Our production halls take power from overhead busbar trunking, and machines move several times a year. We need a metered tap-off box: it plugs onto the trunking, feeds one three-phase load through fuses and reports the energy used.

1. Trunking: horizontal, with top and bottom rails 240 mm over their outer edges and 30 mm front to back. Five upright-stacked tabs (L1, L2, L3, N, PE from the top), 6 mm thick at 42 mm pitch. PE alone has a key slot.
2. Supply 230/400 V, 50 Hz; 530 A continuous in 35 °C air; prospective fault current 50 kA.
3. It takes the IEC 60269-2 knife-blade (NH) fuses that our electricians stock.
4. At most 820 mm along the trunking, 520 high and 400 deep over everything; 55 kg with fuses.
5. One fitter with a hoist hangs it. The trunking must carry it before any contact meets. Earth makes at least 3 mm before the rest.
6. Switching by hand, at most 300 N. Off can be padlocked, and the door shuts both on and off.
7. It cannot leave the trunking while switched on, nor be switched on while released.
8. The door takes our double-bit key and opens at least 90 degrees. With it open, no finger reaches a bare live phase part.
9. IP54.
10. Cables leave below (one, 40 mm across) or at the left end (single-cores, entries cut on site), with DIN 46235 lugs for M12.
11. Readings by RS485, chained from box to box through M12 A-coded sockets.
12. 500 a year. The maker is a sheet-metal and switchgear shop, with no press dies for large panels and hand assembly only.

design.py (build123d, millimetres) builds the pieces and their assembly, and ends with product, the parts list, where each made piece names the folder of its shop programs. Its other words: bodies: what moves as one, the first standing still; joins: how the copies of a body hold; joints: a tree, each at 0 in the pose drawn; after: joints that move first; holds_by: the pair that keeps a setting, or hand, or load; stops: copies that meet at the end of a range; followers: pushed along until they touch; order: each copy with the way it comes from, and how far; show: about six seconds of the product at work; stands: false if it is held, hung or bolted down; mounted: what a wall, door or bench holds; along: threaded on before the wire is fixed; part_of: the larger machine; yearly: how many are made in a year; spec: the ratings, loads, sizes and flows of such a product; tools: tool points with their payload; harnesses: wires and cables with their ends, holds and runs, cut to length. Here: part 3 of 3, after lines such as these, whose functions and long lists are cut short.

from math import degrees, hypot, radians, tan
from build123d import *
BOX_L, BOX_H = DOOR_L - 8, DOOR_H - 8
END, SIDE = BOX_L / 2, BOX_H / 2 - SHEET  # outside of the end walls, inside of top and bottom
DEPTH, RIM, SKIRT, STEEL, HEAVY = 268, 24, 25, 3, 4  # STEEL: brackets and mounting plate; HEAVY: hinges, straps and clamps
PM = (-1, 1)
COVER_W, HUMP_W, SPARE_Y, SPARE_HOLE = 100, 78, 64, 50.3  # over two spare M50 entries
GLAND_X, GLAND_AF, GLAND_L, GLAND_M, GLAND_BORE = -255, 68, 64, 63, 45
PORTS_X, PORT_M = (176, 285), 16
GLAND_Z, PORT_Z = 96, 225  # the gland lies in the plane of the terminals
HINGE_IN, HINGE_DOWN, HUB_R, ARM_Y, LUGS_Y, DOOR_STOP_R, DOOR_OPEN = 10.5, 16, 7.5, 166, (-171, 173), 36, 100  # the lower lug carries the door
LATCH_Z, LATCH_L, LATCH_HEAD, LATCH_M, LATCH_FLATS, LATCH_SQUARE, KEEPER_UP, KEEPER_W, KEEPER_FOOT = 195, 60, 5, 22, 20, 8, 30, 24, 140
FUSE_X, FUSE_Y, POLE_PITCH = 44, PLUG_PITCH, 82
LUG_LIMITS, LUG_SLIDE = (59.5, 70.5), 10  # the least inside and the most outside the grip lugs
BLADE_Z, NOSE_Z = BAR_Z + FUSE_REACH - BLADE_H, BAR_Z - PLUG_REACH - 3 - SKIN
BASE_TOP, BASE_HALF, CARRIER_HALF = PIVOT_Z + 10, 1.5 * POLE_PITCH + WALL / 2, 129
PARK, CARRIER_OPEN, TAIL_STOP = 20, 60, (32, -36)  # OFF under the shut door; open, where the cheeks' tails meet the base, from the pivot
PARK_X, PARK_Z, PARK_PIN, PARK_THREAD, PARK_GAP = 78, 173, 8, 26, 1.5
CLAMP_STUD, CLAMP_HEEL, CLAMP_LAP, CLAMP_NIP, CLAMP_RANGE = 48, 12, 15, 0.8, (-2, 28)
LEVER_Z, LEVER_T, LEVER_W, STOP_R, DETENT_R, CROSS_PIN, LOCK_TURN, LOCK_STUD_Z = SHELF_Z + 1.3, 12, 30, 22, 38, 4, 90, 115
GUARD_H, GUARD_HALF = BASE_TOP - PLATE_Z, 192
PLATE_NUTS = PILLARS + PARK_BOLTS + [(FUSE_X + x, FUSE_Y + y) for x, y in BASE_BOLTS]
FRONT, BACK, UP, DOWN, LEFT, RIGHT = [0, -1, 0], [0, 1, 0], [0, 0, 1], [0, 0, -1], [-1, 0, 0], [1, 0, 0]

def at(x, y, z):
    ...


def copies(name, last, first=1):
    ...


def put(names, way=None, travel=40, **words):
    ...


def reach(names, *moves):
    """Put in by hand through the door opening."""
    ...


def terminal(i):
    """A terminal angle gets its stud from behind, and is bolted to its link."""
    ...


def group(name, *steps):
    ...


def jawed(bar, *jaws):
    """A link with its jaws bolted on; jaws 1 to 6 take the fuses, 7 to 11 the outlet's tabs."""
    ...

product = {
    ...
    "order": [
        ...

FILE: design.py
        group("chassis",
              put("Mounting plate-1"), put(copies("Plate nut", len(PLATE_NUTS)), BACK), put(["Interlock bush-1", *copies("Tie mount", 3)], FRONT),
              put("Park bracket-1", FRONT), put(copies("Park bolt", 2), FRONT),
              group("switch",
                    put("Switch base-1"),
                    *[step for i in (1, 2, 3) for step in (jawed(f"Load link-{i}", i), put(f"@Load link-{i}", FRONT, 120),
                                                           jawed(f"Feed link L{i}-1", i + 3, i + 6), put(f"@Feed link L{i}-1", FRONT, 120))],
                    put(copies("Link screw", 9), BACK),
                    put(copies("Arc chute", 3), FRONT, 130), put(copies("Chute screw", 6), FRONT, 150),
                    put(copies("Splitter", 12), RIGHT, 70), put("Baffle-1", FRONT, 110), put(copies("Baffle screw", 6), RIGHT),
                    put(copies("Current transformer", 3), LEFT, 150), put(copies("Transformer screw", 3), FRONT), put(copies("Insulator stud", 3) + copies("Insulator stud", 10, 8), BACK),
                    *[step for i in (1, 2, 3) for step in terminal(i)], put(copies("Insulator", 3) + copies("Insulator", 10, 8), BACK), put(copies("Tap fuse", 3), FRONT)),
              put("@switch", FRONT, 250), put(copies("Base bolt", 4), FRONT, 150),
              group("neutral", jawed("Neutral link-1", 10), put("@Neutral link-1"), put(copies("Insulator stud", 7, 4), BACK),
                    *terminal(4), put(copies("Insulator", 7, 4), BACK)),
              group("earth", jawed("Earth link-1", 11), put("@Earth link-1"), put(copies("Earth post", 2), BACK), put("Earth bolt-1", DOWN, 45), put("Terminal nut-5", UP)),
              put("@earth", FRONT, 250), put("@neutral", FRONT, 250), put(copies("Post bolt", 12), BACK), put(copies("Lug screw", 2), FRONT)),
        put("@chassis", FRONT, 340), put(copies("Plate bolt", 2), FRONT, 300),
        reach("Earth nut-3", [32, 0, 0]), reach("Earth nut-4", [0, 0, 30]),
        group("meter", put("Meter bridge-1"), put(copies("Rail nut", 2), BACK), put("DIN rail-1", FRONT), put(copies("Rail screw", 2), FRONT),
              *[put(name, DOWN, 250) for name in ("End stop-4", "Breaker-1", "Test block-1", "End stop-3", "End stop-2", "Meter-1", "End stop-1")], put(copies("Tie mount", 9, 7), FRONT)),
        put("@meter", FRONT, 280), put(copies("Bridge bolt", 4), FRONT, 280),
        put("Interlock shaft-1", BACK, 180), put("Cross pin-1", LEFT, 20), put("Thrust washer-1", FRONT),
        group("bracket", put("Interlock bracket-1"), put("Interlock bush-2", FRONT)), put("@bracket", path=[[0, -70, 0], [0, 0, 30], [0, -120, 0]]),
        reach(copies("Stud nut", 6, 5), [0, 0, 30], [-90, 0, 0]),
        group("lever", put("Interlock lever-1"), put("Stop pin-1", FRONT)), put("@lever", FRONT), put("Cross pin-2", UP, 30), put(["Detent body-1", "Detent ball-1"], FRONT),
        group("carrier", put("Fuse carrier-1"), put("Fuse window-1", FRONT), put(copies("Window screw", 4), FRONT), put(copies("Fuse", 3), path=[[-LUG_SLIDE, 0, 0], [0, 80, 0]])),
        put("@carrier", FRONT, 200), reach("Pivot pin-1", [0, 0, -15]), reach("Pivot pin-2", [0, 0, 12], [0, -90, 0], [0, 0, -20]), put(copies("Pivot clip", 2), LEFT, 15),
        group("plunger", put(["Park plunger-1", "Park pin-1"]), put("Plunger nut-1", UP)), reach("@plunger", [0, 0, -16], [0, -60, 0], [0, 0, 16]),
        put(["Gland-1", "Gland seal-1"], DOWN), put(["Data socket-1", "Bezel socket-1"], DOWN), reach(["Gland locknut-1", *copies("Socket nut", 2)], [0, 0, 30]),
        put(copies("Pillar", 5), FRONT, 280),
        put("Terminal guard-1", turn={"at": at(0, -GUARD_HALF, BASE_TOP + 20), "axis": RIGHT, "angle": 16}, path=[[0, -14, 0], [0, 0, -9], [0, -70, 0], [0, 0, 24], [0, -DEPTH, 0]]),
        put(copies("Guard screw", 5), FRONT, 150),
        put(["Latch housing-1", "Latch insert-1"], RIGHT), put("Latch nut-1", LEFT, 60), put(["Cover gasket-1", "Well gasket-1"], RIGHT), put("End cover-1", RIGHT),
        reach(copies("Cover screw", 4), [-40, 0, 0]), reach("Latch hook-1", [-10, 0, 0]), reach("Latch screw-1", [-15, 0, 0]), put("Door gasket-1", FRONT),
        group("door", put("Door-1"), put(["Keeper-1", "Earth stud-1", *copies("Hinge arm", 2)], BACK), put("Hinge bush-1", DOWN, 10), put("Hinge bush-2", UP, 10),
              put("Handle gasket-1", FRONT), put("Handle-1", FRONT), put(["Earth nut-1", *copies("Handle screw", 4)], BACK)),
        reach("Earth nut-2", [30, 0, 0]),
        put("@door", path=[[8, 0, 0], [0, -6, 0], [13.5, 0, 0], [0, -80, 0]]),
        *[put(f"{name}-{i}", path=[[0, 0, -60 * j], [0, 80, 0], [-60, 0, 0]]) for name in ("Hinge pin", "Door stop pin") for i, j in enumerate(PM, 1)],
        *[put(f"Hinge clip-{i}", path=[[60, 0, 0], [0, 80, 0], [0, 0, -60 * j], [-120, 0, 0]]) for i, j in enumerate(PM, 1)],
        group("end plate", put("End plate-1"), put("Clinch stud-8", LEFT), put("Earth nut-5", RIGHT)),
        put(copies("Rivet nut", 4), LEFT), put("End gasket-1", LEFT), put("@end plate", LEFT), put(copies("End screw", 4), LEFT),
    ],
    "show": [{"move": move, "seconds": seconds} for move, seconds in [
        ({"latch": 90}, 0.3), ({"door": DOOR_OPEN}, 0.9), ({"park pin": PARK_PIN}, 0.2), ({"carrier": CARRIER_OPEN}, 0.6), ({"park pin": 0}, 0.1),
        ({"carrier": PARK}, 0.4), ({"door": 0}, 0.7), ({"door": DOOR_OPEN}, 0.7),
        ({"interlock": LOCK_TURN}, 0.4), *[({f"clamp {i}": to for i in range(1, 5)}, 0.3) for to in (CLAMP_RANGE[1], 0)], ({"interlock": 0}, 0.4),
        ({"park pin": PARK_PIN}, 0.2), ({"carrier": 0}, 0.3), ({"park pin": 0}, 0.1), ({"door": 0}, 0.8), ({"latch": 0}, 0.3)]],
    "spec": {
        "volts": 400, "amps": 530, "hz": 50, "ka": 50, "bil_kv": 6, "watts_lost": 190, "cooling": "AN", "ip": "IP54",
        "size": [730, 352, 466], "grams": 47000,
        "loads": [{"in": "Shell-1", "bar": 0.02}, {"joint": "carrier", "newtons": 220}],  # the suction of the IEC 60529 dust test; the six jaws' friction at the grip
        "mates": [["Gland-1", "gland M63"], ["Shell-1", "gland hole M63", at(GLAND_X, -BOX_H / 2, GLAND_Z), DOWN],
                  ["Shell-1", "gland hole M16", at(PORTS_X[0], -BOX_H / 2, PORT_Z), DOWN], ["Right wall-1", "gland hole M50", at(END, SPARE_Y, LATCH_Z), RIGHT],
                  ["DIN rail-1", "DIN rail"], ["Meter-1", "DIN foot"], ["Breaker-1", "DIN foot"], ["Fuse-2", "NH3 fuse"], ["Fuse contact-3", "NH3 base", at(FUSE_X, FUSE_Y, BLADE_Z), FRONT],
                  ["Current transformer-1", "CT window 40"], ["Terminal bolt-1", "stud M12"], ["Terminal bolt-4", "stud M12"], ["Earth bolt-1", "stud M12"],
                  ["Plug shroud-1", "trunking outlet, five tabs 6 thick at 42"]],
        "swap": {"pull": FRONT, "grip": "Shell-1", "release": "interlock", "live": False, "tools": True},  # slung from two eye bolts, clamps slid back: the plug end swings out, then the hook lifts off
    },
}
